**Who needs it, and why**
- Universities that teach flight mechanics want students to feel an aircraft respond, without the price and hall of a training simulator.
- We are a start-up. The first pods must be in use next academic year, and details may change after them.

**What it is**
- An enclosed one-seat flight simulator pod on a three-axis motion base: heave, roll and pitch. It has a stick, pedals, throttle and screens.
- Volume: 12 a year.
- Build cost: €45,000 a pod at most.

**Motion**
- Occupant: up to 120 kg.
- Heave ±100 mm. From mid-height, roll and pitch ±10°.
- Through mid-travel, 0.4 m/s and 0.4 g in heave.

**Room**
- Dry indoor laboratory with a 2.6 m ceiling, also with the pod's door open for boarding.
- Everything comes in through a laboratory door 900 mm wide.
- It stands free, because we may not drill the floor. Staff can roll it to another place.
- Empty mass: 650 kg at most.

**Supply**
- 400 V three-phase, 25 A, through a five-pole 32 A inlet to IEC 60309.
- 7.4 kW at most at rated load.

**People and safety**
- Entry from the pilot's left, at least 500 mm clear.
- An instructor stands outside and can start, stop and lock the machine from there.
- The occupant can get out without power and without help.
- Any stop, a power cut included, brings full motion to rest within 1 s. The base must not tip or walk.

**Design reasoning**

**What the numbers ask for**

Three axes are wanted, so surge, sway and yaw must be held by structure. If three supports stand on a circle of 590 mm radius, 10° of tilt moves one of them 590 × sin 10° = 102 mm. Tilt and heave therefore ask for nearly the same stroke, a little over ±100 mm.

I budget 320 kg for everything that moves, occupant included. The load is never shared evenly, so each drive is sized for its worst pose.

**Three drives or six**

| Base | At ±100 mm, ±10° and 0.4 m/s | Result |
|---|---|---|
| Six legs | Six motors, drivers and brakes, for three axes nobody asked for | Loses on cost |
| Three upright screw cylinders | A 10 mm lead turns at 2,400 rpm; a separate linkage must stop sway and yaw | Loses on parts |
| Three cranks with two-legged links | Three stock gearmotors; the links guide the platform | Chosen |

Each gearbox has a through shaft with a crank on both ends. One arched link stands on both crank pins and carries a rod end in its crown. Its two hinges let the ball move only in an upright plane through the base's centre. Three such planes at 120° hold the platform sideways.

**Crank, motor and link**

The throw is 140 mm, worked from −70° to +60°. With the links' lean this gives about 255 mm of heave.

- **Torque needed:** about 240 N m at the worst pose, an estimate still to be tested. At 0.4 g this becomes 240 × 1.4 = 336 N m. The motor's rotor adds about 1,600 × 0.0016 kg m² × 28 rad/s² = 72 N m.
- **Motor and reducer:** 9.55 N m × 40 × 0.94 = 359 N m rated. The drivers limit the peak to the gearbox's 600 N m.
- **Speed:** 2,000 rpm / 40 = 300°/s, or 0.73 m/s at a level crank.
- **Brake:** 12 N m × 40 = 480 N m. This holds the worst pose twice over, and slips before the gearbox is overloaded if it never grips above 600 / 40 = 15 N m; its maker must confirm that.
- **Crank pin:** at a level crank, the peak gives 600 / 0.14 = 4.3 kN per link, 2.15 kN per pin. The bearings' middle stands 30 mm off the crank, so the 20 mm pin sees 64.5 N m / 785 mm³ = 82 MPa.
- **Bearings:** two 6004 bearings share each pin's 2.15 kN. A lip and a circlip take the arch's sideways push; the cap outside them carries nothing.
- **Link:** the crown is 40 mm deep in two 7.94 mm plates. 2.15 kN × 200 mm / 4,235 mm³ = 101 MPa.
- **Rod ends:** they allow 22°. I estimate 15.1° in use.

**Standing free and stopping**

The feet stand 866 mm from the centre, so the nearest tipping edge is 433 mm out. At worst, a 120 kg person on the doorway's rear corner stands 717 mm out toward one edge, and tips with 1,177 N × 0.284 m = 334 N m. The machine resists with 505 kg × 9.81 × 0.433 m = 2,145 N m. Turning the cabin 40° on the base also points its door side within 10° of a foot. Three castors carry the machine once the feet are wound up.

Brakes clapped shut at speed could lift a foot. Every normal stop therefore ramps the cranks down at 600°/s², and the brakes close at standstill. From 300°/s that takes 0.5 s. A buffer keeps the 24 V alive for 1.2 s in a power cut.

**A cabin that passes a 900 mm door**

The closed cabin is 1,350 mm high and wider than that, so it must split. A stepped belt seam divides it into a tub 884 mm high and a roof 774 mm high. The corner units of the base unbolt too.

Laminated shells would take long hand work in moulds for every pod. I form ABS sheet instead. Each half is bonded from three formings, with the joints over two steel hoops. Hollow tools set the outside, so joints lie flush even where the wall varies. The shell carries no motion loads: the cabin's steel rails stand on four coned pads, and the belly hangs 10 mm clear of the platform.

**The door**

A door hinged at a jamb would need a straight upright hinge line, but the side bulges at least 240 mm between sill and belt. The roof edge is nearly straight. The door therefore swings up there by 99° on two butt hinges and two 250 N gas struts. The latch opens from outside by a lever, and from the seat by a second lever and a push-pull cable. Neither needs power.

**Pieces and processes at 12 pods a year**

| Pieces | Material | Process and what it asks |
|---|---|---|
| Chassis plates, covers, screen rack, console | Steel S235 | Laser-cut, some folded: straight bends, reliefs at flange ends |
| Cranks, link plates | Steel S235, 12.7 and 7.94 | Laser-cut; the crank's fits reamed in a jig |
| Shafts, hubs, crank pins | Steel C45 | Turned; shafts ground to 35 h6 |
| Knuckles, ball blocks, bearers | Aluminium 6061-T6 | Sawn from stock bar, then drilled or milled |
| Platform, cabin frame | Steel S235 | Tube and laser-cut plate, welded |
| Shell, hatch, door skin and liner | ABS | Formed: draft, then trimmed edges |
| Door ribs and caps | Aluminium 5052-H32 | Laser-cut, welded |
| Grille, fan shroud, door pull | PA12 | Printed in powder, without a tool |
| Floor, bulkhead | Plywood | Routed; laser-cut |

Only the formings need shaped tools, which suits a design that may still change. Motors, gearboxes, drivers, rod ends, struts, latch, seat, controls and screens are bought.

**Wiring that moves**

The servo drivers hang inside the chassis sides, so motor cables stay short and still. One spiral cable runs from a stand in the middle of the base to the belly, with an angled plug at each end. All its turns lie above the chassis cover, away from edges. Inlet, breaker, contactors, key and a stop button sit in a separate box for the instructor. Tilted as far as the cranks allow, the nose reaches about 1.5 m from the base's centre, and 0.5 m must stay free between it and a fence. The box therefore stands 2.3 m out, where its leads reach the floor before they pass under that fence at 2 m. A second stop button is in the cabin, and a switch in the sill stops motion if the door opens.

**Assembly and service**

1. Build the chassis, and slide in three finished corner units.
2. Fit shafts, cranks and links, then the platform.
3. Lower the fitted-out frame into the tub, and screw the tub up to it.
4. Lower the cabin onto its pads, and bolt it from above.
5. Add roof, hatch and door.

The hatch opens the tail. With it off, the roof unscrews along the belt and at one cleat on the rear jamb. The door's latch comes out through the opening of its pull.

**Check against the brief**

| Target | Verdict |
|---|---|
| 120 kg occupant | To be tested: 82 MPa in the pins and 101 MPa in the links are under the yield of C45 (305 MPa) and S235 (235 MPa), but the sideways push, and fatigue at the pin's thread relief and the link's notch, have to be worked out; platform, frame and seat still need a load test |
| Heave ±100 mm | Met: about ±127 mm |
| Roll and pitch ±10° | Met: about 12° from mid-height |
| 0.4 m/s | Met: 0.73 m/s available, held to 0.5 |
| 0.4 g | To be tested: 336 + 72 = 408 N m, under the 600 peak but over the rated 359, so the motors' heating over a flight has to be worked out |
| 2.6 m ceiling | Met: 2.28 m at full heave; about 2.34 m boarding with the door open |
| 900 mm door | Met for the bare shell with 16 mm to spare; to be tested for the tub with its cleats bonded on, which make it about 920 mm high, and for the frame, whose 1,200 mm rails must be threaded through; a way to turn each through has to be worked out |
| 650 kg | To be tested: 505 kg estimated |
| 7.4 kW | To be tested: 6.7 kW for the drives and 0.5 kW for the rest, before supply losses |
| 25 A, IEC inlet | Met: heave, held to 0.5 m/s and 0.5 g, takes 320 kg × 14.7 m/s² × 0.5 m/s = 2.4 kW. Even doubled for tilt, rotors and losses, that is under the drives' rated 6.7 kW, which draws 6.7 kW / (√3 × 400 V × 0.65) = 15 A a phase; the rest adds 0.5 kW / 230 V = 2.2 A on one phase. Only at the torque limit and full speed together would the drives draw 24 A, or 26 A with the rest; the controller's limits must keep them from it |
| 500 mm entry | Met: about 550 mm between the struts |
| Free-standing, can be rolled | Tipping while boarding: met. Rolling: met, with 505 kg / 3 = 168 kg on castors rated 300 kg. Walking: missed, as a brake that shuts on a fast-rising crank may lift a foot; whether the base can tip in such a stop has to be worked out too |
| Stop within 1 s | Ramp takes 0.5 s; to be tested in a power cut |
| Exit without power | Latch: met by the cable release. Climbing down: missed, as the floor may stop more than 1 m up, with the open door close to the ceiling. At the worst tilt it reaches about 2.6 m, so how far it can open there has to be worked out. A folding ladder on the cabin's frame must reach the ground from there; its way past the cranks has to be worked out |
| Instructor's controls | Start, stop and lock: met by key, button and lockable breaker in the separate box, whose leads reach outside the fence. Reach: missed, as the box is drawn on the floor; it needs a stand that lifts the button at least 0.6 m (ISO 13850) |
| In use next academic year | To be tested; the forming tools set the date |
| €45,000 | Not costed. Three drives, stock bar and sheet, and few tools serve it |

**Weak spots to be mended**

- A failed brake lead or encoder on a fast-rising crank shuts that brake at once. A foot may then hop by an estimated 7 mm. No stop may let the base walk, so a softer brake that still holds the worst pose, or a slower rise that keeps 0.4 m/s, has to be worked out; that may cost stopping time or response.
- The cranks have no end stops; the controller limits travel. With the other two cranks fully up, an overrunning one can drive its rod end against the link. Each crank needs buffered stops just past −70° and +60°, worked out for the 600 N m peak, the moving mass and the motor's rotor, whose inertia counts 40² = 1,600 times at the crank. The model that follows has no crank stops, milder braking, ladder, fence or stand for the instructor's box; all of them hold up its release.
- Local thinning of the formed ABS is unproven. The first formings must be measured, and thicker sheet used if they come out weak.
- The cabin floor is about 0.8 m up at its lowest, so boarding needs a separate step, which isn't in the model yet.
- Cranks, links and the sinking cabin can crush a bystander, so safety around the base is missed. A free-standing fence must surround them 2 m from the centre, with a gate in the stop circuit that opens from inside by hand. On the door's side it must stand about 2.7 m out: if the cabin stops tilted 16° that way, the open door reaches about 1.84 m × cos 16° + 1.40 m × sin 16° = 2.2 m, and a nearer fence could block the way out. Its panels, its footing without drilled holes and the gate's switch have to be worked out; it takes a floor 4 m across, and 4.7 m in line with the door and with the instructor's box.

design.py (build123d, millimetres) builds the pieces and their assembly, and ends with product, the parts list, where each made piece names the folder of its shop programs. Its other words: bodies: what moves as one, the first standing still; joins: how the copies of a body hold; joints: a tree, each at 0 in the pose drawn; holds_by: the pair that keeps a setting, or hand, or load; flexible: thin and springy; stops: copies that meet at the end of a range; loops: pins that close a linkage; couples: gears, screws, belts and cables; cables: drawn only; order: each copy with the way it comes from, and how far; show: about six seconds of the product at work; carries: the load of its use; yearly: how many are made in a year; spec: the ratings, loads, sizes and flows of such a product; drives: what moves each axis; tools: tool points with their payload; unit: two parts of one bought reducer or screw. Part 1 of 5:

FILE: design.py
"""One-seat flight simulator pod on a three-axis crank base: heave, roll and pitch.

Each corner of the base has one servo gearmotor, with a crank on both ends of its shaft. The two cranks carry an arched link,
and the three links carry the platform on rod ends. Arm coordinates: x outward, y along the crank shaft, z up.
Cabin coordinates: x to the pilot's right, y ahead, z up from the belly.
"""
import math
from collections import defaultdict, namedtuple
from contextlib import contextmanager
from functools import cache

from build123d import *


# ---- Chassis
ARM_ANGLES, SIDE_ANGLES = (330, 90, 210), (0, 120, 240)
SHEET, COVER_T, BEND_R, EDGE, LEAD_IN = 4.76, 3.04, 5, 0.5, 0.6
APOTHEM, CHASSIS_BOTTOM, CHASSIS_TOP = 335, 156, 486
ARM_HALF, CHEEK_T = 118, 9.53
CHEEK_FACE = ARM_HALF + CHEEK_T
TAB_ANGLE, TAB_LENGTH = 30, 42
CORNER_X = 2 * (APOTHEM * math.cos(math.radians(TAB_ANGLE)) - ARM_HALF)
FLANGE_HALF, FLANGE_WIDTH, RELIEF_WIDTH, RELIEF_DEPTH = 290, 42, 5, 13
FLANGE_SCREW_Y = 22 - APOTHEM
LATTICE_SCREW_X, CORNER_SCREW_X, BOTTOM_SCREW_X = (-73, 0, 73), (177, 262), (-275, -222, -73, 0, 73, 222, 275)
TAB_SCREW_R, TAB_SCREW_Z = 489, (193, 266, 323, 455)
WINDOW_PITCH, WINDOW_HALF, WINDOW_LOW, WINDOW_HIGH, WINDOW_R = 161, 82, 322, 462, 8
DRIVER_SCREWS = [(x, z) for x in (-203, 203) for z in (215, 273)]
LATTICE_TIP, LATTICE_APOTHEM, LATTICE_EYE = 88, 198, 56  # half the width of an arm; from the centre to a side, and to a side of the middle window
LATTICE_ROW, LATTICE_PITCH, LATTICE_WINDOW = 130, 118, (46, 68)
LATTICE_TIP_WINDOW = [(0, -226), (-42, -250), (-32, -290), (32, -290), (42, -250)]
AIR_WINDOW, AIR_WINDOW_Y = (240, 90), -230  # in the bottom plate, under each driver
CORNER_COVER = [(508, CHEEK_FACE, 4), (449, CHEEK_FACE, 0), (298, 214.5, 6), (277, 178, 6), (352, 135, 20)]
SLOPE_TOP, SLOPE_FOOT = (514, CHASSIS_TOP), (618, 368)
SLOPE_LENGTH, SLOPE_HALF, SLOPE_WINDOW = 148, 132, (54, 180)
SLOPE_SCREWS = [(x, s * (ARM_HALF + CHEEK_T / 2)) for x in (-58, 0, 58) for s in (-1, 1)]
LAMP_R, LAMP_SCREW_Y = 378, 70
CASTER_R, CASTER_TRAIL, WHEEL_D = 395, 32, 120
CASTER_SCREWS = [(x, y) for x in (-44, 44) for y in (-30, 30)]
CASTER_AXLE = SHEET + WHEEL_D / 2 + 2 - CHASSIS_BOTTOM  # the feet lift the wheels 2 off the floor
FOOT_R, FOOT_NUT_D, FOOT_NUT_H, FOOT_NUT_CONE, SOLE_T = 866, 50, 20, 6, 12.7
FOOT_COLLAR_D, FOOT_COLLAR_H = 38, 14
FOOT_PAD_H, FOOT_SOCKET, FOOT_H, FOOT_HEXAGON = 45, 20, 200, 14  # a foot winds up by 28, and then clears the floor by 26 while the castors roll
SOLE = [(512, 168, 24), (562, 168, 24), (600, CHEEK_FACE, 40), (774, CHEEK_FACE, 40), (808, 165, 24), (858, 165, 24), (858, 62, 30), (904, 26, 25)]
LASHING_HOLES = [(537, 148), (836, 145)]  # for the bolts of a transport pallet; in use the base stands free

# ---- Drive
SHAFT_R, SHAFT_Z, GEAR_RATIO = 720, 288, 40
GEARBOX_FOOT, GEARBOX_FOOT_T, GEARBOX_FLANGE, SLEEVE_HALF = 112, 14, 140, 101
BEARER_R, BEARER_W, BEARER_H, GEARBOX_BOLT_Y = (640, 780), 38.1, 69.85, 60
BEARER_SCREW_Z = (17, 53)
SOLE_TOP = SHAFT_Z - GEARBOX_FOOT - BEARER_H
CHEEK = [(468, CHASSIS_TOP, 0), (*SLOPE_TOP, 0), (*SLOPE_FOOT, 0), (618, 275, 10), (650, 243, 10), (842, 243, 5), (856, 228, 5), (856, 165, 10), (815, SOLE_TOP, 0), (528, SOLE_TOP, 0), (468, 158, 5)]
CHEEK_WINDOWS = [(639, 192, 56, 26), (772, 192, 56, 26), (820, 195, 22, 44)]  # r, z, wide, high
STAY_R, STAY_Z, STAY_RECESS_W, STAY_RECESS_DEEP = 567, (168, 212), 22, 2.5  # two stays tie the cheeks under the motor; their screws lie in a recess
CHEEK_EYE, CHEEK_EYE_D, CHEEK_END_SCREW = (700, 170), 20, (856, 195)  # a plugged eye for a lifting bar; a screw for a transport bracket
MOTOR_BOLT_CIRCLE, MOTOR_SHAFT_D, MOTOR_FLANGE_T = 145, 22, 14  # 130 servo flange, 110 spigot
SHAFT_BORE, SHAFT_HALF = 35, 191
SHAFT_D = SHAFT_BORE - 0.01  # ground to 35 h6 for the gearbox's 35 H7 sleeve
PILOT_D, PILOT_LENGTH, SHAFT_HOLE = 25, 13, 34
PILOT_FIT_D = PILOT_D - 0.04
KEY_W, KEY_H, KEY_LENGTH, KEY_Z, KEY_FLOOR, KEYWAY_TOP = 10, 8, 70, (-146, -45, 45, 146), 12.5, 20.8  # DIN 6885 for a 35 shaft, two in the sleeve
HUB_LENGTH, HUB_D, HUB_NECK_D, HUB_FLANGE, HUB_CIRCLE, HUB_SCREWS = 92, 100, 80, 55, 76, 8
DOWEL_D, DOWEL_LENGTH, DOWEL_IN_HUB, DOWEL_ROOM = 8, 20, 13, 1  # in line with keyway and crank pin, so that both cranks of a shaft stand in phase
CRANK, CRANK_T, CRANK_TIP_R, CRANK_WINDOW = 140, 12.7, 30, (84, 40, 24)
CRANK_BACK = SLEEVE_HALF + HUB_LENGTH
CRANK_FACE = CRANK_BACK + CRANK_T
CRANK_RANGE = (-70, 60)
CRANK_ANGLES = (-62, -33, -12)

# ---- Links
PIN_D, PIN_COLLAR_D, PIN_SEAT, PIN_THREAD, PIN_RELIEF, PIN_RELIEF_D, PIN_HOLE = 20, 27, 11, 25, 4, 13, 20
PIN_SEAT_D, PIN_JOURNAL_D = PIN_D - 0.03, PIN_D + 0.008
TOMMY_D, TOMMY_Z = 6, 6  # a bar through the collar holds the pin while its nut is tightened
BEARING_D, BEARING_W = 42, 12  # 6004
LEG_Y, LEG_WIDTH, LINK_GAP, LINK_T = 240, 44.45, 50.8, 7.94
KNUCKLE_H, KNUCKLE_BOLT, KNUCKLE_LIP, KNUCKLE_LIP_D = 90, 32, 6, 37
KNUCKLE_BACK, KNUCKLE_FACE = LEG_Y - LEG_WIDTH / 2, LEG_Y + LEG_WIDTH / 2
CLIP_GROOVE_D, CLIP_GROOVE_W, CLIP_GROOVE_AT = 44.5, 1.85, KNUCKLE_LIP + 2 * BEARING_W  # for a circlip DIN 472 42 x 1.75
CLIP_T, CLIP_BACK, CLIP_SHIFT, CLIP_LUG, CLIP_HOLE_D, CLIP_LUG_ANGLE, CLIP_GAP_ANGLE = 1.75, 4.1, 1, 5.9, 2.5, 24, 16
PIN_COLLAR, PIN_JOURNAL = KNUCKLE_BACK + KNUCKLE_LIP - CRANK_FACE, 2 * BEARING_W - 0.3
CAP_D, CAP_T, CAP_PRY, CAP_SPIGOT, CAP_SPIGOT_D, CAP_HOLLOW = 50, 5, 1.5, 12, BEARING_D - 0.1, 34
CAP_RING_BORE, CAP_RING_CORD, CAP_GROOVE_D, CAP_GROOVE_W, CAP_GROOVE_AT = 38, 2, 38.8, 2.5, 5  # the O-ring is squeezed by a fifth
LINK = 446
LINK_OUTSIDE = [(KNUCKLE_FACE, -45, 12), (KNUCKLE_FACE, 170, 500), (232, 368, 130), (160, 442, 60), (58, LINK + 28, 12)]  # across, up, corner radius
LINK_NOTCH = [(28, LINK + 28, 4), (20, LINK + 8, 6)]  # room for the rod end's shank to lean
LINK_INSIDE = [(KNUCKLE_BACK, -45, 12), (KNUCKLE_BACK, 166, 460), (189, 346, 100), (128, 398, 60), (55, LINK - 32, 80)]
SPACER_D, SPACERS = 22, ((LEG_Y, 105), (228, 245), (180, 391))
BALL_WIDTH, BALL_PIN_D, BALL_PIN_LENGTH = 47, 16, 70  # the blocks stand far enough apart for the rod end's shank to lean 22 degrees
BALL_SEAT = (BALL_PIN_LENGTH - BALL_WIDTH) / 2 + 0.5
BLOCK_W, BLOCK_H, BLOCK_BOLTS = 38.1, 54, ((36, -18), (49, 0), (36, 18))

# ---- Platform
BALL_R, BALL_DROP, PLATFORM_T = 590, 64, 9.53
ROD_END_COLLAR, ROD_END_FLATS, KEEPER_D, KEEPER_PLAY = 27, 22, 50, 0.4
PLATFORM_APOTHEM, PLATFORM_TIP, PLATFORM_WINDOW, PLATFORM_WINDOW_TIP = 350, 628, 270, 440
BEAM_APOTHEM, BEAM_LENGTH, BEAM_BEVEL, TUBE, TUBE_WALL = 310, 920, 60, 50.8, 3.2
CABIN_YAW, SEAT_Y = 40, -90
PLATFORM_CENTRE = (0, SEAT_Y)  # under the pilot, so that the three drives share the load
RAIL_X = 280
CABIN_BOLTS = [(-RAIL_X, -260), (-RAIL_X, 140), (RAIL_X, -380), (RAIL_X, 340)]  # where the rails cross the platform's beams
PAD_D, PAD_CONE, PAD_SPIGOT_D, PAD_SPIGOT, PAD_HOLE, PAD_PLAY = 34, (4, 10), 20, 8, 30, 0.5
BELLY_GAP = 10  # the cabin stands on steel, however thick its belly comes out

# ---- Skin. Tables run from the nose round one side to the tail, at even angles.
CABIN_H, CROWN_R = 1350, 120
REACH = (1260, 1232, 1166, 1084, 996, 944, 937, 980, 1080, 1178, 1132, 1048, 1020)
BELLY = (600, 480, 490)
ROOF_FULL, TUB_FULL = (2.0, 2.0, 2.1, 2.3, 2.5, 2.55, 3.0, 4.2, 5.0), (2.3, 3.3, 2.8)
ROOF_LEAN, TUB_LEAN = (0.02, 0.04, 0.07, 0.06, 0), (0.03, 0.07, 0.06, 0.23, 0.02)
DRAFT, CREASE_R = 0.06, 25  # both halves lean in from the belt seam; door and hatch round that crease off
BELT_FRONT, BELT_REAR, STEP_FRONT, STEP_REAR, STEP_R = 575, 885, -690, -825, 40
WALL, SEAM = 5, 1.5
HATCH_HALF, HATCH_LOW, HATCH_HIGH, HATCH_R, HATCH_DEEP = 405, 200, 1238, 45, 740
GRILLE_W, GRILLE_H, GRILLE_Z, GRILLE_FACE = 330, 220, 873, 9 + REACH[-1]
VENT_W, VENT_H, LOUVRES, GRILLE_RIBS, RIB_PITCH = 284, 176, 15, 3, 70
GRILLE_T, GRILLE_SCREWS = 8, [(x, GRILLE_Z + z) for x in (-148, 148) for z in (-92, 92)]
HATCH_FLAT, AIRWAY_W, AIRWAY_H = 1014, 270, 160
SHROUD_W, SHROUD_H, SHROUD_T, SHROUD_BACK, FAN_PITCH, FAN_D, FAN_T, GUARD_T = 312, 200, 3, GRILLE_FACE - 42, 105, 116, 25, 2
FAN_SCREWS = [(x * FAN_PITCH / 2, y * FAN_PITCH / 2) for x in (-1, 1) for y in (-1, 1)]
BELT_SCREWS = (8, 24, 40, 57, 72, 119, 124.5, 130.5, 135, 146, 155)  # azimuths, on both sides
BELT_SCREWS_RIGHT = (87, 103)  # facing the door
HATCH_SCREW_X, HATCH_SCREW_Z, SCREW_EDGE = 125, (430, 620, 800, 970), 22
CLEAT_LENGTH, CLEAT_W, CLEAT_SCREW, CLINCH_D, PANEL_HOLE_D, TRUSS_LENGTH = 70, 25, 20, 8.7, 8, 20  # a screw floats 1 in its panel, and has 4 to spare in its nut
JAMB_SCREW, PARTING_DEPTH = (-505, 190), 0.4
CLEAT_ANGLES = {"Flat cleat": 0, "Belt cleat": 10, "Step cleat": 16}
JAMB_CLEAT_Z, JAMB_CLEAT_W, JAMB_CLEAT_FOOT, JAMB_CLEAT_LEG, JAMB_CLEAT_LEAN = {"tub": 450, "roof": 750}, 50, 32, 50, 5.5  # the leg leans inward with the shell
JAMB_CLEAT_SCREWS, JAMB_CLEAT_BEDS = ([(x, y) for y in (-13, 13)] for x in (22, 35))  # along its foot and its leg, from their corner
GLUE_LINE, BUTT_JOINT = 0.12, 0.18  # the adhesive fills whatever the trimmed edges leave, up to 3
SEAL_T, SQUEEZE, BED_T, BED_D, BED_SQUEEZE = 2, 0.3, 3, 24, 0.6
BACKING_W, BACKING_T, SEAM_STRIP = 60, 3, (2, 3)
CHANNEL_W, CHANNEL_GRIP, CHANNEL_FLARE = 16, 4, 5  # the rubber channel that takes a hoop's rim
TUB_SCREWS, TUB_HOLE_D = [(x, y) for x in (-RAIL_X, RAIL_X) for y in (-330, 40, 420)], 10  # up through the belly into the rails
PAD_HOLE_D, BOLT_HOLE_D, GLAND_D, LOOM_HOLE_D = 40, 44, 25, 50

# ---- Door
DOOR_REAR, DOOR_FRONT, DOOR_X = -460, 220, -674  # the door ends at the sill
DOOR_MIDDLE = (DOOR_REAR + DOOR_FRONT) / 2
DOOR_DEPTH, DOOR_LINER, DOOR_OPEN, DOOR_WAIST = 55, 3, 99, 620
RIB_T, DOOR_CAP_T, JAMB_T = 6.35, 7.94, 6.35
RIB_Y = (DOOR_REAR + 5, DOOR_FRONT - 16 - RIB_T)  # the door's front edge moves 12 ahead before it is clear of the hoop; a seal fills that gap
LEAF_Y = (RIB_Y[0] + RIB_T + GLUE_LINE, RIB_Y[1] - GLUE_LINE)
DOOR_CAP_X = DOOR_X + GLUE_LINE
HINGE_R, HINGE_LENGTH, HINGE_LEAF, HINGE_AT = 6, 100, 3, (-250, 240)
HINGE_X, HINGE_Z, HINGE_YAW, HINGE_SLOPE = -706, 1170, 5.5, 5  # at mid-door; toward the nose the hinge line runs inward and down
LINTEL = Pos(HINGE_X, DOOR_MIDDLE, 0) * Rot(0, 0, -HINGE_YAW)  # y runs along the hinges, x inward from them
TOP_CAP_X, DOOR_TOP_X, ROOF_EDGE_X = -HINGE_R - DOOR_CAP_T, -HINGE_R - DOOR_CAP_T - GLUE_LINE, HINGE_R + JAMB_T + SEAM  # from the hinge line
BUFFER_H, BUFFER_Y, BUFFER_Z, DOOR_SWITCH_Y, HEADER_H = 12, (-160, 140), 50, -10, 130
SWITCH_D, SWITCH_LENGTH, SWITCH_GAP, SWITCH_NUT_H = 18, 55, 4, 4  # the buffers give 3 under the door's blow; on steel the switch is sure to 6.5
TARGET_LENGTH, TARGET_W, TARGET_SCREW = 56, 24, 20
SWITCH_FACE = BUFFER_H - COVER_T - SWITCH_GAP
SILL_SEAL_Z, HEADER_SEAL_DROP, DOOR_SEAL_W, DOOR_SEAL_SQUEEZE, EDGE_SEAL_DEPTH, JAMB_SEAL_DEPTH = 71, 68, 12, 0.15, 4, 38  # the squeeze is a share of the gap
LIP_START, LIP_HEADING, LIP_STRAIGHT, LIP_BENDS = (-684, 94), 143, 20, ((36, 280), (16, 1050), (5, 100), (20, 780))  # the rebate on the front hoop, from the sill up to the strut's arm: degrees, radius
LIP_W, LIP_T = 12.7, 6.35
LATCH_ANGLE, LATCH_DEPTH, LATCH_BACKSET, LATCH_SLOT_AT, LATCH_SLOT, LATCH_SCREWS = -63, 27, 32, 21, (68, 6), (-26, 76)
TONGUE_LENGTH, TONGUE_W, TONGUE_T, LATCH_T, SPINDLE_D, SPINDLE_SQUARE, LATCH_TURN = 58, 18, 4.8, 16, 12, 8, 90  # it reaches 11 past the hoop
HINGE_SCREWS = [(y, -42) for y in (-32, 0, 32)]
SILL_X = DOOR_CAP_X + DOOR_CAP_T + BUFFER_H
TUB_EDGE_X = SILL_X + JAMB_T + SEAM
ARM_BASE, ARM_TIP, ARM_SCREWS, ARM_W, ARM_T = (-100, -168), (-20, -218), (48, 70), 24, 9.53  # the strut's arm from the hinge, door shut; its screws from its base
STRUT_LENGTH, STRUT_TUBE, STRUT_STROKE, STRUT_X, STUD_H, STUD_THREAD, STRUT_BOSS_H, STRUT_BOSS_D, STRUT_EAR_R = 640, 340, 280, (-830, -815), 13, 9.5, 20, 25.4, 24
PULL_Y, PULL_Z, PULL_W, PULL_H, PULL_R = -290, 275, 150, 120, 15  # the opening for the door's pull, from the side; the latch passes it
PULL_DEEP, PULL_WALL, PULL_PLAY, PULL_LIP, PULL_FLANGE, PULL_T, PULL_SCREW_EDGE, PULL_SCREW_Z = 44, 3, 1, 40, 20, 4, 11, 38
LINER_HOLE_D, LINER_HOLE_ANGLE = 20, -65  # to the screw on the latch's spindle
RELEASE_AT, RELEASE_SCREWS, RELEASE_T, RELEASE_LENGTH = (-170, -50), [(x, 0) for x in (24, 84)], 4, 90  # the pilot's lever on the header: along the hinge line, and up from it
LATCH_CABLE_D, LATCH_CABLE_DROP, HEADER_SLOT_AT, TOP_CAP_SLOT_AT, CABLE_SLOT = 5, 44, -15, 140, (64, 8)  # its cable crosses to the door along the hinge line

# ---- Cabin frame and fittings
RAIL_Y, RAIL_Z = (-540, 660), 24
PAD_H, RAIL_HOLE_D, BOLT_ACCESS_D = BELLY_GAP + RAIL_Z + TUBE - TUBE_WALL, 34.925, 40
RIVET_NUT_D, RIVET_NUT_H = 11, 16
FLOOR_Z, FLOOR_T, FLOOR_HALF = RAIL_Z + TUBE, 15, 480
FLOOR = [(230, -665, 30), (FLOOR_HALF, -580, 30), (FLOOR_HALF, 660, 60), (230, 860, 60)]
FLOOR_TOP = FLOOR_Z + FLOOR_T
HOOP_W, HOOP_GAP = 110, 7
TUB_BOSS_H = RAIL_Z - WALL - SEAL_T + SQUEEZE
HOOP_Y = (DOOR_REAR - COVER_T, DOOR_FRONT)
OPENING = (HOOP_Y[0] - SEAM, HOOP_Y[1] + COVER_T + SEAM)  # the doorway's ends in roof and tub
BAR, BAR_WALL, ROOF_BARS = 31.75, 2, ((0, 1285), (855, 640))
BULKHEAD_T, BULKHEAD_DEPTH, BULKHEAD_ANGLES, BULKHEAD_SCREW_DEPTH = 6, 26, (-22, 40, 72), 88
TRIM_W, TRIM_T, TRIM_ENDS = 8, 1.5, (200, 1110)  # the black edging of the bulkhead's opening
BULKHEAD_OPENING = [(500, 190, 60), (640, 300, 200), (742, 520, 250), (735, 660, 50), (650, 712, 20), (625, 1010, 80), (440, 1125, 150)]
RACK_Y, RACK_HALF, RACK_END, RACK_FLANGE, RACK_Z, RACK_H = DOOR_FRONT + COVER_T + BULKHEAD_T, 290, 740, 44, 880, 150
RACK_FRONT = RACK_Y + RACK_END - RACK_HALF
RACK_SCREWS = [(s * (RACK_END + 28), RACK_Z + z) for s in (-1, 1) for z in (-58, -16)]
LEG_X, LEG_W, LEG_FOOT, LEG_SCREW_Y, LEG_SCREW_Z = 240, 50, 70, (28, 56), (RACK_Z - 40, RACK_Z + 40)
SIDE_SCREEN, GAUGE_Z, VESA, RACK_TONGUE, SCREEN_CABLE_D = 300, 580, 100, 150, 30  # VESA 100, M4
SEAT_BOLTS = [(x, y) for x in (-RAIL_X, RAIL_X) for y in (-230, 130)]
SEAT_TRAVEL, SEAT_BAR_T, RUNNER_X, RUNNER_Y, RUNNER_LENGTH, RUNNER_W, RUNNER_H, RUNNER_WEB = 150, 6, 170, -50, 400, 30, 12, 18
STICK_REACH = 220  # the grip stands so far behind its foot, over the seat's front edge
FLOOR_BOLTS = [(x, y) for x in (-RAIL_X, RAIL_X) for y in (-510, 280, 620)]
FLOOR_UNITS = {"Control stick": [(0, 440)], "Rudder pedals": [(0, 720)], "Computer": [(0, -590)], "Speaker": [(-390, 480), (390, 480)], "Junction box": [(390, -370)], "Console": [(400, 40)]}
UNIT_SCREWS, UNIT_PLATE_T, INSERT_D, INSERT_H, INSERT_PILOT = [(x, y) for x in (-45, 45) for y in (-45, 45)], 3, 10, 12, 8
FLOOR_LOOM, UNDER_FLOOR, HOOP_EYE_D, SWITCH_EYE, CABIN_EARTH = ((150, -390), (-130, 420), (130, 420)), 42, 32, (-530, 68), (530, 68)
CONSOLE_H, CONSOLE_W, CONSOLE_LENGTH, CONSOLE_R, CONSOLE_STOP_Y = 300, 140, 300, 10, 110
TREAD_SCREW_Y = (-380, -120, 140)

# ---- Electrics in the base
DRUM_R, DRUM_Z, DRUM_POST_Y, POST_D = 250, 366, 80, 19.05
LEAD_D, LEAD_JOG, GLAND_THREAD, GLAND_NOSE = 15, 200, 18, 30
LEAD_GLANDS, EARTH_AT = {"cabin": (0, 0), "control": (130, 75), "mains": (155, 32)}, (95, 125)
STAND_H, STAND_W, STAND_TIP, STAND_BACK, STAND_FOOT, STAND_SCREWS = 318, 60, 28, 40, 100, [(x, 78) for x in (-16, 16)]  # it ends under the lattice's middle window
PLUG_THREAD, PLUG_AXIS, PLUG_NOSE = 23, 40, 45  # an angled M23 plug: its cable leaves so high over the panel, and so far from its axis
SPIRAL_R, SPIRAL_TURNS, SPIRAL_LEAVES = 55, 3, 40  # whole turns; the way in which the lower plug points

BOX_AT, BOX_W, BOX_D, BOX_H, BOX_WALL, BOX_SCREW_EDGE = (-60, 2500), 500, 400, 150, 3, 10  # outside a fence that stands 2000 from the centre
BOX_SCREWS = [(x * (BOX_W / 2 - BOX_SCREW_EDGE), y * (BOX_D / 2 - BOX_SCREW_EDGE)) for x in (-1, 1) for y in (-1, 1)]
GEAR_Z, GEAR_Y, GEAR_W, GEAR_D, GEAR_EARTH = 10, 25, 450, 326, (195, 30)
GEAR_SCREWS = [(x, GEAR_Y + y) for x in (-212, 212) for y in (-151, 151)]
DIN_Y, DIN_LENGTH, DIN_SCREW_EDGE, DIN_CLAMP_Z = -55, 400, 8, 35  # EN 60715 rail, 35 x 7.5
DIN_UNITS = (("Power supply", -165), ("Buffer module", -86), ("Safety relay", -25), ("Terminal block", 42), ("Contactor", 110), ("Contactor", 157))
DIN_SIZES = {"Breaker": (72, 90, 55, 78), "Contactor": (45, 90, 65, 92), "Safety relay": (45, 100, 90, 120), "Terminal block": (80, 90, 55, 58),
             "Power supply": (63, 125.2, 112, 121), "Buffer module": (64, 124, 100, 110)}  # along the rail, across it, shoulder and top over its foot
SUPPLY, BUFFER, RELAY, TERMINALS, SECOND_CONTACTOR, FIRST_CONTACTOR = range(len(DIN_UNITS))
LEADS = {"cabin": (TERMINALS, -22), "control": (TERMINALS, 22), "mains": (SECOND_CONTACTOR, 0)}  # the unit that each leaves, and where along it
BREAKER_AT, BREAKER_RAIL, SPACER_H, DIN_STEP = (110, 122), 110, 70, 22  # on two spacers, so that its lever stands through the cover
BOARD_AT, BOARD_W, BOARD_D, BOARD_T, STANDOFF = (-135, 115), 150, 100, 1.6, 15
BOARD_HOLES = [(x, y) for x in (-70, 70) for y in (-45, 45)]
BOARD_PLUGS = {"supply": (-58, 40), "relay": (-36, 40), "lamps": (-14, 40), "drivers": (18, -40), "computer": (44, -40)}
FILTER_AT, FILTER_SCREW_Y, FILTER_H = (0, 122), 45, 60
INLETS, PANEL_THREAD = {"Stop button": (-180, 122), "Start key": (-115, 122), "Data socket": (-70, 122)}, 22
MAINS_INLET, MAINS_INLET_D, MAINS_SCREWS, INLET_EARTH = (205, 122), 56, [(x, y) for x in (-30, 30) for y in (-30, 30)], (205, 50)  # IEC 60309, 32 A, five poles

CLEAR = {3: 3.4, 4: 4.5, 5: 5.5, 6: 6.6, 8: 9, 10: 11, 12: 13.5, 16: 17, 20: 21}
TAPPING_PILOT = 3.3  # for a 4.2 screw in nylon
ON, UNDER = (Align.CENTER, Align.CENTER, Align.MIN), (Align.CENTER, Align.CENTER, Align.MAX)


# ================================================================ Sketches and frames
def polar(radius, degrees):
    return radius * math.cos(math.radians(degrees)), radius * math.sin(math.radians(degrees))


def frame(origin, z, x=None):
    """A place whose z axis points along z."""
    return Plane(origin=origin, z_dir=z, x_dir=x).location


def outline(corners, radius=0, plane=Plane.XY):
    """A polygon through (x, y) or (x, y, corner radius)."""
    points, ends, edges = [Vector(c[:2]) for c in corners], [], []
    for before, p, after, corner in zip([points[-1], *points], points, [*points[1:], points[0]], corners):
        r, a, b = corner[2] if len(corner) > 2 else radius, (before - p).normalized(), (after - p).normalized()
        half = math.acos(a.dot(b)) / 2
        ends.append((p + a * (r / math.tan(half)), p + b * (r / math.tan(half))))
        if r:
            edges.append(Edge.make_three_point_arc(ends[-1][0], p + (a + b).normalized() * (r / math.sin(half) - r), ends[-1][1]))
    edges += [Edge.make_line(last[1], this[0]) for last, this in zip([ends[-1], *ends], ends) if (last[1] - this[0]).length > 1e-6]
    face = Face(Wire(edges))
    return plane * (face if face.normal_at().Z > 0 else -face)


def both_sides(half):
    """The corners of one side, and their mirror image about x = 0."""
    return [*half, *[(-c[0], *c[1:]) for c in reversed(half)]]


def turned(*corners):
    """The half section (radius, z) of a round piece."""
    return outline(corners, plane=Plane.XZ)


def ring(bore, outside, length):
    """The half section of a ring on z = 0, with its outer edges broken."""
    a, b = bore / 2, outside / 2
    return turned((a, 0), (b - EDGE, 0), (b, EDGE), (b, length - EDGE), (b - EDGE, length), (a, length))


def arcs(points):
    """A chain of arcs through an odd number of points."""
    trios = [[Vector(p) for p in points[k:k + 3]] for k in range(0, len(points) - 2, 2)]
    return [Edge.make_three_point_arc(a, b, c) if (b - a).cross((c - a).normalized()).length > 0.05 else Edge.make_line(a, c) for a, b, c in trios]


def between(first, second=None):
    """The face inside a closed chain of arcs, or between two open ones."""
    edges = arcs(first) + (arcs(second) + [Edge.make_line(first[k], second[k]) for k in (0, -1)] if second else [])
    face = Face(Wire(edges))
    return face if face.normal_at().Z > 0 else -face


def bent(path, thickness, plane=Plane.XY, radius=BEND_R):
    """The section of a bent sheet: one face follows the path, the metal lies on its left."""
    points = [Vector(p) for p in path]
    ways = [(b - a).normalized() for a, b in zip(points, points[1:])]
    near, far = [], []
    for p, a, b in zip(points, [ways[0], *ways], [*ways, ways[-1]]):
        turn, q = a.cross(b).Z, p + Vector(0, 0, 1).cross(a + b) * (thickness / (1 + a.dot(b)))
        radii = (0, 0) if abs(turn) < 1e-6 else (radius + thickness, radius) if turn > 0 else (radius, radius + thickness)
        near.append((p.X, p.Y, radii[0]))
        far.append((q.X, q.Y, radii[1]))
    return outline(near + far[::-1], plane=plane)


def holes(places, diameter):
    """Round holes in the open sketch."""
    with Locations(*places):
        Circle(diameter / 2, mode=Mode.SUBTRACT)


def spun(points, angles):
    """Flat points, repeated about the origin."""
    return [tuple(Vector(*p).rotate(Axis.Z, a))[:2] for a in angles for p in points]


# ================================================================ The skin
@cache
def harmonics(table):
    n = len(table) - 1
    half = lambda k: 0.5 if k in (0, n) else 1
    return [sum(2 / n * half(j) * half(k) * v * math.cos(j * k * math.pi / n) for k, v in enumerate(table)) for j in range(n + 1)]


def around(table, azimuth):
    """The smooth, symmetric curve through a table that runs from nose (0) to tail (180)."""
    angle = math.radians(azimuth)
    return sum(size * math.cos(j * angle) for j, size in enumerate(harmonics(table)))


def ease(u):
    u = min(max(u, 0), 1)
    return u * u * (3 - 2 * u)


@cache
def meridian(azimuth):
    """Reach at the belt; then for roof and tub: shoulder height, pole height, radius of the flat, fullness, lean."""
    rise = BELT_REAR - BELT_FRONT
    return around(REACH, azimuth), {
        1: (BELT_FRONT + rise * ease((azimuth - 85) / 55), CABIN_H, CROWN_R, around(ROOF_FULL, azimuth), around(ROOF_LEAN, azimuth)),
        -1: (BELT_FRONT + rise * ease((azimuth - 115) / 45), 0, around(BELLY, azimuth), around(TUB_FULL, azimuth), around(TUB_LEAN, azimuth))}


def belt(azimuth, soft=10):
    """Height of the widest line, which steps up at the rear corners."""
    y = meridian(abs(azimuth))[0] * math.cos(math.radians(azimuth))
    step = (math.hypot(y - STEP_FRONT, soft) - math.hypot(y - STEP_REAR, soft)) / (STEP_FRONT - STEP_REAR)
    return (BELT_FRONT + BELT_REAR + (BELT_REAR - BELT_FRONT) * step) / 2


def girth(azimuth, z, half=0, crease=0):
    """Distance of the skin from the cabin's upright axis. half: 1 the roof, -1 the tub, each run on past the belt; crease rounds the belt."""
    reach, halves = meridian(abs(azimuth))
    above = z - belt(azimuth, 10 + (z - (BELT_FRONT + BELT_REAR) / 2) ** 4 / 3e8)
    side = half or (1 if above > 0 else -1)
    shoulder, pole, flat, full, lean = halves[side]
    out = max(side * (z - shoulder), 0)
    fall = DRAFT * (half * above if half else math.hypot(above, crease)) + lean * out * out / (out + 80)
    return flat + (reach - flat - fall) * max(1 - (out / abs(pole - shoulder)) ** full, 0) ** (1 / full)


def skin(azimuth, z, half=0):
    y, x = polar(girth(azimuth, z, half), azimuth)
    return Vector(x, y, z)


def pierce(origin, way, crease=0):
    """Where a ray from inside the cabin leaves the skin."""
    (x0, y0, z0), (dx, dy, dz), near, far = tuple(origin), tuple(way), 0, 1600
    for _ in range(26):
        s = (near + far) / 2
        x, y, z = x0 + s * dx, y0 + s * dy, z0 + s * dz
        inside = 0 < z < CABIN_H and math.hypot(x, y) < girth(math.degrees(math.atan2(x, y)), z, 0, crease)
        near, far = (s, far) if inside else (near, s)
    return Vector(origin) + Vector(way) * near


@cache
def half_body(half, depth):
    """Roof (1) or tub (-1) as a solid, depth under the skin, from a flat base past the belt."""
    base = BELT_FRONT - 60 if half > 0 else BELT_REAR + 120
    side = [*[range(a, a + 21, 5) for a in range(0, 100, 20)], (100, 105, 110, 115), (115, 118, 121, *range(123, 131)), (*range(130, 139), 140, 142, 145), (145, 150, 155, 160), range(160, 181, 5)]
    sectors = [*side, *[[360 - a for a in sector[::-1]] for sector in side[::-1]]]

    def point(azimuth, angle):
        azimuth = (azimuth + 180) % 360 - 180
        _, pole, _, full, _ = meridian(abs(azimuth))[1][half]
        c, s = polar(1, angle)
        return skin(azimuth, base + (pole - base) * s / (abs(c) ** full + abs(s) ** full) ** (1 / full), half)

    def sunk(azimuth, angle):
        p = point(azimuth, angle)
        if angle == 90:
            return p - Vector(0, 0, half * depth)
        normal = (point(azimuth, angle + 0.1) - p).cross(point(azimuth + 0.05, angle) - point(azimuth - 0.05, angle)).normalized() * half
        return p - (normal if angle else Vector(normal.X, normal.Y, 0)) * depth

    def stretch(sector, angle):
        ways = [sunk(a + 0.5, angle) - sunk(a - 0.5, angle) for a in (sector[0], sector[-1])]
        return Edge.make_spline([sunk(a, angle) for a in sector], ways, parameters=list(sector), scale=False)

    return Solid.make_loft([Wire([stretch(sector, angle) for sector in sectors]) for angle in steps(0, 90, 29)])


@cache
def trace(centre, across, first, last, count):
    """The skin in the upright plane through centre and across, between two angles: points and their outward normals."""
    hit = lambda angle: pierce(centre, Vector(across) * polar(1, angle)[0] + Vector(0, 0, polar(1, angle)[1]), CREASE_R)
    angles = [first + (last - first) * k / (count - 1) for k in range(count)]
    return [(hit(a), (hit(a + 0.3) - hit(a - 0.3)).normalized().cross(Vector(across).cross(Vector(0, 0, 1)))) for a in angles]


def door_line(y, depth):
    return [p - n * depth for p, n in trace((-560, y, DOOR_WAIST), (-1, 0, 0), -84, 84, 49)]


def hatch_line(x, depth):
    return [p - n * depth for p, n in trace((x, -560, 730), (0, -1, 0), -74, 74, 45)]


def hoop_line(y, depth):
    return [(p.X - n.X * depth, p.Z - n.Z * depth) for p, n in trace((0, y, 660), (1, 0, 0), -90, 270, 97)]


def flat(points):
    return [(p.X, p.Z) for p in points]


def door_height(x, y, depth, top):
    """Height of the door's section at x, at its top or bottom end."""
    line = door_line(y, depth)[::-1 if top else 1]
    a, b = next((a, b) for a, b in zip(line, line[1:]) if b.X < x)
    return a.Z + (b.Z - a.Z) * (x - a.X) / (b.X - a.X)


def lintel_x(y, inward=0):
    """x at y of the upright plane that stands so far inward of the hinge line."""
    return HINGE_X + (y - DOOR_MIDDLE) * math.tan(math.radians(HINGE_YAW)) + inward / math.cos(math.radians(HINGE_YAW))


def steps(first, last, count):
    return [first + (last - first) * k / (count - 1) for k in range(count)]


def panel(line, stations, outer, inner=None):
    """A solid lofted through sections: the wall between two depths, or all that lies under one."""
    def section(at):
        curves = [Edge.make_spline(points, parameters=list(range(len(points)))) for points in [line(at, d) for d in (outer, inner) if d is not None]]
        if inner is None:
            return Wire([curves[0], Edge.make_line(curves[0] @ 1, curves[0] @ 0)])
        return Wire([curves[0], Edge.make_line(curves[0] @ 1, curves[1] @ 1), curves[1], Edge.make_line(curves[1] @ 0, curves[0] @ 0)])
    return Solid.make_loft([section(at) for at in stations])


def door_body(outer, inner=None, beyond=0):
    return panel(door_line, steps(LEAF_Y[0] - beyond, LEAF_Y[1] + beyond, 17), outer, inner)


def hatch_body(depth):
    return panel(hatch_line, steps(-HATCH_HALF - 60, HATCH_HALF + 60, 15), depth)


def belt_corners(half):
    """The trimmed edge of roof or tub from the side: (y, z, corner radius), from the nose back."""
    gap, slope = half * SEAM / 2, math.atan2(BELT_REAR - BELT_FRONT, STEP_FRONT - STEP_REAR)
    ahead = gap * math.tan(slope / 2)
    return [(1400, BELT_FRONT + gap), (STEP_FRONT + ahead, BELT_FRONT + gap, STEP_R - gap), (STEP_REAR + ahead, BELT_REAR + gap, STEP_R + gap), (-1400, BELT_REAR + gap)]


def hatch_outline(gap=0):
    """The hatch from behind, in x and z."""
    return outline(both_sides([(HATCH_HALF + gap, HATCH_LOW - gap), (HATCH_HALF + gap, HATCH_HIGH + gap)]), HATCH_R + gap)


def nearest(point, depth=0, crease=0):
    """The point next to a point on the surface that lies depth under the skin, and its outward normal."""
    out = (point - Vector(0, 0, BELT_FRONT + 100)).normalized()
    for _ in range(2):
        way, u = out, out.cross(Vector(0, 0, 1)).normalized() * 4
        hit = lambda step: pierce(point + step - way * 40, way, crease)
        out = (hit(u) - hit(-u)).cross(hit(way.cross(u)) - hit(u.cross(way))).normalized()
    return hit(Vector()) - out * depth, out


Fixing = namedtuple("Fixing", "angle cleat seat")


def fixing(near, toward, crease=0):
    """A screw beside a seam: the bend and the place of the cleat that bridges the seam, and the washer's seat on the skin."""
    screw, out = nearest(near, WALL, crease)
    anchor, back = nearest(near + (toward - near).normalized() * 2 * CLEAT_SCREW, WALL)
    anchor, back = nearest(screw + (anchor - screw).normalized() * 2 * CLEAT_SCREW, WALL)
    angle = min(CLEAT_ANGLES.values(), key=lambda a: abs(a - out.get_angle(back)))
    under = screw - out * (SEAL_T - SQUEEZE)
    x = (under - anchor + back * BED_T).normalized()
    cleat = frame(under, out + back - x * (out + back).dot(x), x) * Rot(0, angle / 2, 0)
    return Fixing(angle, cleat * Pos(-CLEAT_SCREW, 0, 0), cleat * Pos(0, 0, WALL + SEAL_T - 2 * SQUEEZE))


@cache
def belt_fixings():
    found = []
    for azimuth in (*BELT_SCREWS, *BELT_SCREWS_RIGHT, *[-a for a in BELT_SCREWS]):
        seam, further = (skin(a, belt(a)) for a in (azimuth, azimuth + 0.2))
        up = Vector(seam.X, seam.Y, 0).cross(further - seam).normalized()
        found.append(fixing(seam + up * math.copysign(SCREW_EDGE, up.Z), seam))
    return found


@cache
def hatch_fixings():
    tail = lambda x, z: pierce((x, -500, z), (0, -1, 0))
    x, slant = HATCH_HALF - SCREW_EDGE, HATCH_HALF - SCREW_EDGE - 9
    spots = [((x, z), (1, 0)) for z in HATCH_SCREW_Z] + [((HATCH_SCREW_X, HATCH_LOW + 18), (0, -1)), ((HATCH_SCREW_X, HATCH_HIGH - 14), (0, 1)),
                                                         ((slant, HATCH_LOW + 26), (0.7, -0.7)), ((slant, HATCH_HIGH - 23), (1, 0))]
    return [fixing(tail(s * x, z), tail(s * (x + 20 * dx), z + 20 * dz), CREASE_R) for (x, z), (dx, dz) in spots for s in (-1, 1)]


def jamb_screw():
    """On the skin, low behind the doorway; z points outward."""
    return frame(*nearest(pierce((-500, *JAMB_SCREW), (-1, 0, 0))))


def jamb_cleat_frame(z):
    """On the rear hoop's aft face behind the doorway, a bed's height under the shell: x points inward, z aft."""
    inset, aft = polar(JAMB_CLEAT_BEDS[0][0], 90 - JAMB_CLEAT_LEAN)
    bed, out = nearest(pierce((-500, HOOP_Y[0] - aft, z), (-1, 0, 0)), WALL + BED_T)
    inward = Vector(-out.X, 0, -out.Z).normalized()
    return frame(Vector(bed.X, HOOP_Y[0], bed.Z) - inward * inset, (0, -1, 0), inward)


def door_point(y, angle, depth):
    """A point so deep in the door's section at y, so many degrees above its waist; and the outward normal there."""
    p, n = trace((-560, y, DOOR_WAIST), (-1, 0, 0), angle, angle + 1, 2)[0]
    return p - n * depth, n


def pull_outline(more=0):
    """The opening for the door's pull, or an outline so much wider all round; it lies outside the door, and faces it."""
    with BuildSketch(Plane.YZ.offset(-1000)) as opening, Locations((PULL_Y, PULL_Z)):
        RectangleRounded(PULL_W + 2 * more, PULL_H + 2 * more, PULL_R + more)
    return opening.sketch


def pull_screws(depth):
    """Beside that opening, so deep under the skin; z points outward."""
    spots = [(-560, PULL_Y + y * (PULL_W / 2 + PULL_SCREW_EDGE), PULL_Z + z * PULL_SCREW_Z) for y in (-1, 1) for z in (-1, 1)]
    return [frame(*nearest(pierce(start, (-1, 0, 0), CREASE_R), depth, CREASE_R)) for start in spots]


def latch_frame():
    """On the latch's spindle, in the plane of its tongue: x points at the rear hoop, y up along the rib, z outward."""
    p, n = door_point(LEAF_Y[0], LATCH_ANGLE, LATCH_DEPTH)
    return frame((p.X, RIB_Y[0] + RIB_T + LATCH_BACKSET, p.Z), n, (0, -1, 0)) * Pos(0, -LATCH_SLOT_AT, 0)


def liner_hole():
    """On the door's liner, behind the latch's spindle; z points into the cabin."""
    y = latch_frame().position.Y
    here, ahead, above = (door_point(y + dy, LINER_HOLE_ANGLE + up, DOOR_DEPTH)[0] for dy, up in ((0, 0), (1, 0), (0, 0.1)))
    return frame(here, (ahead - here).cross(above - here))


def latch_slot(y):
    """The tongue's way through the rear rib and the rear hoop, seen along the cabin from y."""
    latch = Plane(latch_frame())
    with BuildSketch(Plane(latch.from_local_coords((latch.origin.Y - y, LATCH_SLOT_AT, 0)), latch.y_dir, latch.x_dir)) as slot:
        SlotOverall(*LATCH_SLOT)
    return slot.sketch


def ball_spots():
    """The three rod ends, in the cabin's coordinates."""
    return [(PLATFORM_CENTRE[0] + x, PLATFORM_CENTRE[1] + y) for x, y in (polar(BALL_R, a - CABIN_YAW) for a in ARM_ANGLES)]


@cache
def half_shell(half):
    """Roof or tub, trimmed at the belt."""
    beyond, edge = CABIN_H / 2 + half * CABIN_H, belt_corners(half)
    with BuildPart() as shell:
        add(half_body(half, 0))
        add(half_body(half, WALL), mode=Mode.SUBTRACT)
        extrude(outline([*edge, (edge[-1][0], beyond), (edge[0][0], beyond)], plane=Plane.YZ), amount=1200, both=True, mode=Mode.INTERSECT)
    return shell.part


def section_at(y):
    return "Tail" if y < DOOR_REAR else "Middle" if y < DOOR_FRONT else "Nose"


def belly_holes(section):
    """(x, y, diameter) of the holes for the frame's pads, the tub's screws, the rod ends' bolts and the cable's socket."""
    sizes = ((CABIN_BOLTS, PAD_HOLE_D), (TUB_SCREWS, TUB_HOLE_D), (ball_spots(), BOLT_HOLE_D), ([PLATFORM_CENTRE], GLAND_D + 1))
    return [(x, y, d) for places, d in sizes for x, y in places if section_at(y) == section]


def belt_seats(section):
    return [fixing.seat for fixing in belt_fixings() if section_at(fixing.seat.position.Y) == section]


def shell_section(half, section):
    """Roof and tub are each bonded up from three formings, with backed joints over the hoops. Hollow tools give their outsides, so these lie flush whatever the wall"""
    rear, front = OPENING
    first, last = {"Nose": (front, 1400), "Middle": (rear + BUTT_JOINT, front - BUTT_JOINT), "Tail": (-1400, rear)}[section]
    left = lambda y: -1200 if section != "Middle" else lintel_x(y, ROOF_EDGE_X) if half > 0 else TUB_EDGE_X
    with BuildPart() as shell:
        add(half_shell(half))
        extrude(outline([(left(first), first), (1200, first), (1200, last), (left(last), last)]), amount=1500, both=True, mode=Mode.INTERSECT)
        if section == "Tail":
            extrude(Plane.XZ.offset(500) * hatch_outline(SEAM), amount=700, mode=Mode.SUBTRACT)
        if half > 0:
            with Locations(*belt_seats(section)):
                Cylinder(PANEL_HOLE_D / 2, 30, mode=Mode.SUBTRACT)
        else:
            if section == section_at(JAMB_SCREW[0]):
                with Locations(jamb_screw()):
                    Cylinder(CLEAR[6] / 2, 30, mode=Mode.SUBTRACT)
            for x, y, d in belly_holes(section):
                with Locations((x, y, 0)):
                    Cylinder(d / 2, 160, mode=Mode.SUBTRACT)
    return shell.part


def make_nose_roof():
    return shell_section(1, "Nose")


def make_middle_roof():
    return shell_section(1, "Middle")


def make_tail_roof():
    return shell_section(1, "Tail")


def make_nose_tub():
    return shell_section(-1, "Nose")


def make_middle_tub():
    return shell_section(-1, "Middle")


def make_tail_tub():
    return shell_section(-1, "Tail")


def backing_line(half, y, depth):
    """Under roof or tub at y, from the belt on the right to the doorway's head or foot. The wall's own thickness grows with its slope."""
    last = {1: 136, -1: 130}[half]
    here, ahead = (trace((0, at, BELT_FRONT), (1, 0, 0), half * 2, half * last, 31) for at in (y, y + 1))
    return [p - n * (depth + WALL * (math.hypot(1, (q - p).dot(n)) - 1)) for (p, n), (q, _) in zip(here, ahead)]


def over_hoop(k, width):
    """Three stations along the cabin, about the rear (0) or front (1) hoop."""
    middle = HOOP_Y[k] + COVER_T / 2
    return [middle - width / 2, middle, middle + width / 2]


def make_backing(half, k):
    """Glass mat, wet with adhesive: it laps the rear (0) or front (1) joint of roof (1) or tub (-1), and is rolled down while that lies empty on its tools."""
    with BuildPart() as strip:
        add(panel(lambda y, depth: backing_line(half, y, depth), over_hoop(k, BACKING_W), WALL - SQUEEZE, WALL + BACKING_T))
    return strip.part


def make_channel(half, k):
    """Stuck on that backing. The hoop's rim plugs in between its flared lips, so that frame and shell steady each other, and still come apart."""
    stations, foot, mouth = over_hoop(k, CHANNEL_W), WALL + BACKING_T - SQUEEZE, WALL + HOOP_GAP + CHANNEL_GRIP
    flare = lambda y, depth: CHANNEL_FLARE * (depth == mouth and y != stations[1])
    with BuildPart() as channel:
        add(panel(lambda y, depth: backing_line(half, y, depth + flare(y, depth)), stations, foot, mouth))
        extrude(Plane.XZ.offset(-HOOP_Y[k]) * between(hoop_line(stations[1], WALL + HOOP_GAP)), amount=-COVER_T, mode=Mode.SUBTRACT)
    return channel.part

def make_doorway_seal():
    """The same sponge strip as in the other seams, between the shell and the steel round the doorway."""
    thick, deep = SEAM_STRIP
    depths, back = ((WALL - deep) / 2, (WALL + deep) / 2), (SEAM + thick) / 2
    with BuildPart() as seal:
        for y in (OPENING[0] + SEAM / 2, OPENING[1] - SEAM / 2):
            with BuildSketch(Plane.XZ.offset(-y)):
                add(between(*[flat(door_line(y, depth)) for depth in depths]))
                add(outward_of(TUB_EDGE_X - 1, lintel_x(y, ROOF_EDGE_X - 1)), mode=Mode.INTERSECT)
            extrude(amount=thick / 2, both=True)
        extrude(Plane.YZ.offset(TUB_EDGE_X - back) * between(*[lower_edge(TUB_EDGE_X, *OPENING, depth + 0.5) for depth in depths]), amount=thick)
        extrude(LINTEL * (Plane.YZ.offset(ROOF_EDGE_X - back) * between(*[upper_edge(ROOF_EDGE_X - back, thick, *OPENING, depth + 0.5) for depth in depths])), amount=thick)
    return seal.part


def seam_strip(points, cut):
    """A sponge strip in the middle of a seam; cut gives the way through it at a point. Drawn at its free thickness and in short straights"""
    ways = [b - a for a, b in zip([points[0], *points], [*points[1:], points[-1]])]
    with BuildPart() as strip:
        add(Solid.make_loft([Wire.make_rect(*SEAM_STRIP, Plane(p, way.cross(cut(p)), way)) for p, way in zip(points, ways)], ruled=True))
    return strip.part


def belt_seam(side):
    """The middle of the belt seam on the left (-1) or right (1), from the nose to the hatch."""
    level = lambda azimuths, z: [Vector(*polar(girth(a, z) - WALL / 2, side * a)[::-1], z) for a in azimuths]
    with BuildLine(mode=Mode.PRIVATE) as step:
        FilletPolyline((STEP_FRONT + STEP_R, BELT_FRONT), (STEP_FRONT, BELT_FRONT), (STEP_REAR, BELT_REAR), (STEP_REAR - STEP_R, BELT_REAR), radius=STEP_R)
    hits = [pierce((0, p.X, p.Y), (side, 0, 0)) - Vector(side * WALL / 2, 0, 0) for p in step.wire().positions(steps(0, 1, 41))]
    return level([*range(1, 112, 2), *range(112, 126)], BELT_FRONT) + sorted(hits, key=lambda p: -p.Y) + level(range(138, 158), BELT_REAR)


def through_belt(point):
    return Vector(point.X, max(point.Y, 0), 0)


def make_long_belt_seal():
    """From the doorway's front, round the nose, to the hatch."""
    return seam_strip([p for p in belt_seam(-1)[::-1] if p.Y > OPENING[1]] + belt_seam(1), through_belt)


def make_short_belt_seal():
    return seam_strip([p for p in belt_seam(-1) if p.Y < OPENING[0]], through_belt)


def make_hatch_seal():
    edge = hatch_outline(SEAM / 2).outer_wire()
    hits = [pierce((p.X, -500, p.Y), (0, -1, 0)) for p in edge.positions(steps(0, 0.999, 400))]
    return seam_strip([p + Vector(0, WALL / 2, 0) for p in hits], lambda p: Vector(0, -1, 0))


def vent_outline():
    return outline(both_sides([(AIRWAY_W / 2, GRILLE_Z - AIRWAY_H / 2), (AIRWAY_W / 2, GRILLE_Z + AIRWAY_H / 2)]), 10)


def flattened_hatch(depth):
    """All that lies depth under the hatch, which is flat behind the grille."""
    return hatch_body(depth).split(Plane.XZ.offset(HATCH_FLAT - depth), Keep.BOTTOM)


def parting_floor():
    """The floor of the groove that carries the belt seam on across the hatch, from the left to the grille."""
    hit = lambda x: pierce((x, -560, BELT_REAR), (0, -1, 0), CREASE_R)
    return [(x, hit(x).Y + PARTING_DEPTH) for x in steps(-HATCH_HALF - 5, -GRILLE_W / 2, 9)]


def parting_line():
    with BuildSketch(Plane.XY.offset(BELT_REAR)) as sketch:
        add(between(parting_floor(), [(x, y - 3) for x, y in parting_floor()]))
        mirror(about=Plane.YZ)
    return sketch.sketch


def make_hatch():
    with BuildPart() as hatch:
        add(flattened_hatch(0))
        extrude(Plane.XZ.offset(HATCH_DEEP) * hatch_outline(), amount=400, mode=Mode.INTERSECT)
        add(flattened_hatch(WALL), mode=Mode.SUBTRACT)
        extrude(Plane.XZ * vent_outline(), amount=1200, mode=Mode.SUBTRACT)
        with BuildSketch(Plane.XZ), Locations(*GRILLE_SCREWS):
            Circle(CLEAR[5] / 2)
        extrude(amount=1200, mode=Mode.SUBTRACT)
        with Locations(*[fixing.seat for fixing in hatch_fixings()]):
            Cylinder(PANEL_HOLE_D / 2, 30, mode=Mode.SUBTRACT)
        extrude(parting_line(), amount=SEAM / 2, both=True, mode=Mode.SUBTRACT)
    return hatch.part


def door_sheet(outer, inner):
    with BuildPart() as sheet:
        add(door_body(outer, inner))
        split(bisect_by=Plane.YZ.offset(DOOR_X), keep=Keep.BOTTOM)
        with Locations(LINTEL * Pos(DOOR_TOP_X, 0, DOOR_WAIST)):
            Box(300, 1000, CABIN_H, align=(Align.MIN, Align.CENTER, Align.MIN), mode=Mode.SUBTRACT)
    return sheet.part


# ================================================================ The chassis
def both_ways(half):
    """The corners of one side of an arm, and their mirror image about y = 0."""
    return [*half, *[(c[0], -c[1], *c[2:]) for c in reversed(half)]]


def side_windows():
    middle = [(-WINDOW_HALF, WINDOW_HIGH - 8), (0, WINDOW_LOW - 8), (WINDOW_HALF, WINDOW_HIGH - 8)]
    outer = [[(x - WINDOW_HALF, WINDOW_LOW), (x + WINDOW_HALF, WINDOW_LOW), (x, WINDOW_HIGH)] for x in (-WINDOW_PITCH, WINDOW_PITCH)]
    return [middle, *outer]


def make_side_plate():
    reach, out = polar(TAB_LENGTH, TAB_ANGLE)
    web = [(-CORNER_X - reach, -APOTHEM - out), (-CORNER_X, -APOTHEM), (CORNER_X, -APOTHEM), (CORNER_X + reach, -APOTHEM - out)]
    channel = [(FLANGE_WIDTH - APOTHEM, CHASSIS_TOP), (-APOTHEM, CHASSIS_TOP), (-APOTHEM, CHASSIS_BOTTOM), (FLANGE_WIDTH - APOTHEM, CHASSIS_BOTTOM)]
    face = Plane.XZ.offset(APOTHEM)
    with BuildPart() as plate:
        extrude(bent(web, SHEET, Plane.XY.offset(CHASSIS_BOTTOM)), amount=CHASSIS_TOP - CHASSIS_BOTTOM)
        with BuildSketch(face), Locations((0, CHASSIS_TOP), (0, CHASSIS_BOTTOM)):
            Rectangle(2 * (FLANGE_HALF + RELIEF_WIDTH), 2 * RELIEF_DEPTH)
        extrude(amount=-SHEET, mode=Mode.SUBTRACT)
        extrude(bent(channel, SHEET, Plane.YZ), amount=FLANGE_HALF, both=True)
        for window in side_windows():
            extrude(outline(window, WINDOW_R, face), amount=-SHEET, mode=Mode.SUBTRACT)
        with Locations(face), Locations(*DRIVER_SCREWS):
            Hole(CLEAR[6] / 2, SHEET)
        top = [*LATTICE_SCREW_X, *[s * x for s in (-1, 1) for x in CORNER_SCREW_X]]
        with Locations(*[(x, FLANGE_SCREW_Y, CHASSIS_TOP) for x in top], *[(x, FLANGE_SCREW_Y, CHASSIS_BOTTOM) for x in BOTTOM_SCREW_X]):
            Hole(5 / 2, SHEET)
        with Locations(*tab_screws(ARM_ANGLES[0], -1, ARM_HALF), *tab_screws(ARM_ANGLES[2], 1, ARM_HALF)):
            Hole(CLEAR[8] / 2, SHEET)
    return plate.part


def tab_screws(angle, side, y):
    return [Rot(0, 0, angle) * frame((TAB_SCREW_R, side * y, z), (0, side, 0)) for z in TAB_SCREW_Z]


def slope_frame():
    """The sloping edges of the cheeks: x runs down them, z stands out from them."""
    top, foot = (Vector(r, 0, z) for r, z in (SLOPE_TOP, SLOPE_FOOT))
    return frame((top + foot) / 2, (foot - top).cross(Vector(0, 1, 0)), foot - top)


def bearer_screws():
    return [(r, SOLE_TOP + z) for r in BEARER_R for z in BEARER_SCREW_Z]


def cheek_end(y):
    return frame((CHEEK_END_SCREW[0], y, CHEEK_END_SCREW[1]), (1, 0, 0))


def stay_screws():
    return [(STAY_R, z) for z in STAY_Z]


def stay_recess(side):
    """On one face of a cheek; both have it, so that a cheek fits either side."""
    with BuildSketch(Plane.XZ.offset(-side * CHEEK_T / 2)) as recess:
        SlotCenterPoint((STAY_R, sum(STAY_Z) / 2), stay_screws()[1], STAY_RECESS_W)
    return recess.sketch


def cheek_bolts():
    return [*bearer_screws(), *stay_screws(), *[(TAB_SCREW_R, z) for z in TAB_SCREW_Z]]


def cheek_outline():
    with BuildSketch() as blank:
        add(outline(CHEEK))
        for r, z, wide, high in CHEEK_WINDOWS:
            with Locations((r, z)):
                RectangleRounded(wide, high, 5, mode=Mode.SUBTRACT)
        holes([CHEEK_EYE], CHEEK_EYE_D)
        holes(cheek_bolts(), CLEAR[8])
    return blank.sketch


def make_cheek():
    with BuildPart() as cheek:
        extrude(Plane.XZ * cheek_outline(), amount=CHEEK_T / 2, both=True)
        for side in (-1, 1):
            extrude(stay_recess(side), amount=STAY_RECESS_DEEP, both=True, mode=Mode.SUBTRACT)
        with Locations(*[slope_frame() * Pos(x, 0, 0) for x, y in SLOPE_SCREWS if y > 0]):
            Hole(5 / 2, 14)
        with Locations(cheek_end(0)):
            Hole(6 / 2, 18)
    return cheek.part


def make_bottom_plate():
    with BuildPart() as plate:
        with BuildSketch():
            add(outline(spun([(-CORNER_X, -APOTHEM), (CORNER_X, -APOTHEM)], SIDE_ANGLES), 10))
            holes(spun([(x, FLANGE_SCREW_Y) for x in BOTTOM_SCREW_X], SIDE_ANGLES), CLEAR[5])
            holes(spun([(CASTER_R + x, y) for x, y in CASTER_SCREWS], ARM_ANGLES), CLEAR[8])
            holes(spun([(DRUM_R, s * DRUM_POST_Y) for s in (-1, 1)], ARM_ANGLES), CLEAR[8])
            holes(STAND_SCREWS, 6)
            holes(LEAD_GLANDS.values(), GLAND_D + 0.5)
            holes([EARTH_AT], CLEAR[6])
            with Locations(*[Rot(0, 0, angle) * Pos(0, AIR_WINDOW_Y) for angle in SIDE_ANGLES]):
                RectangleRounded(*AIR_WINDOW, 12, mode=Mode.SUBTRACT)
            for angle in ARM_ANGLES:  # cooling air for the motors
                with Locations(Rot(0, 0, angle) * Pos(DRUM_R + 37, 0)):
                    RectangleRounded(60, 110, 12, mode=Mode.SUBTRACT)
        extrude(amount=-SHEET)
    return plate.part
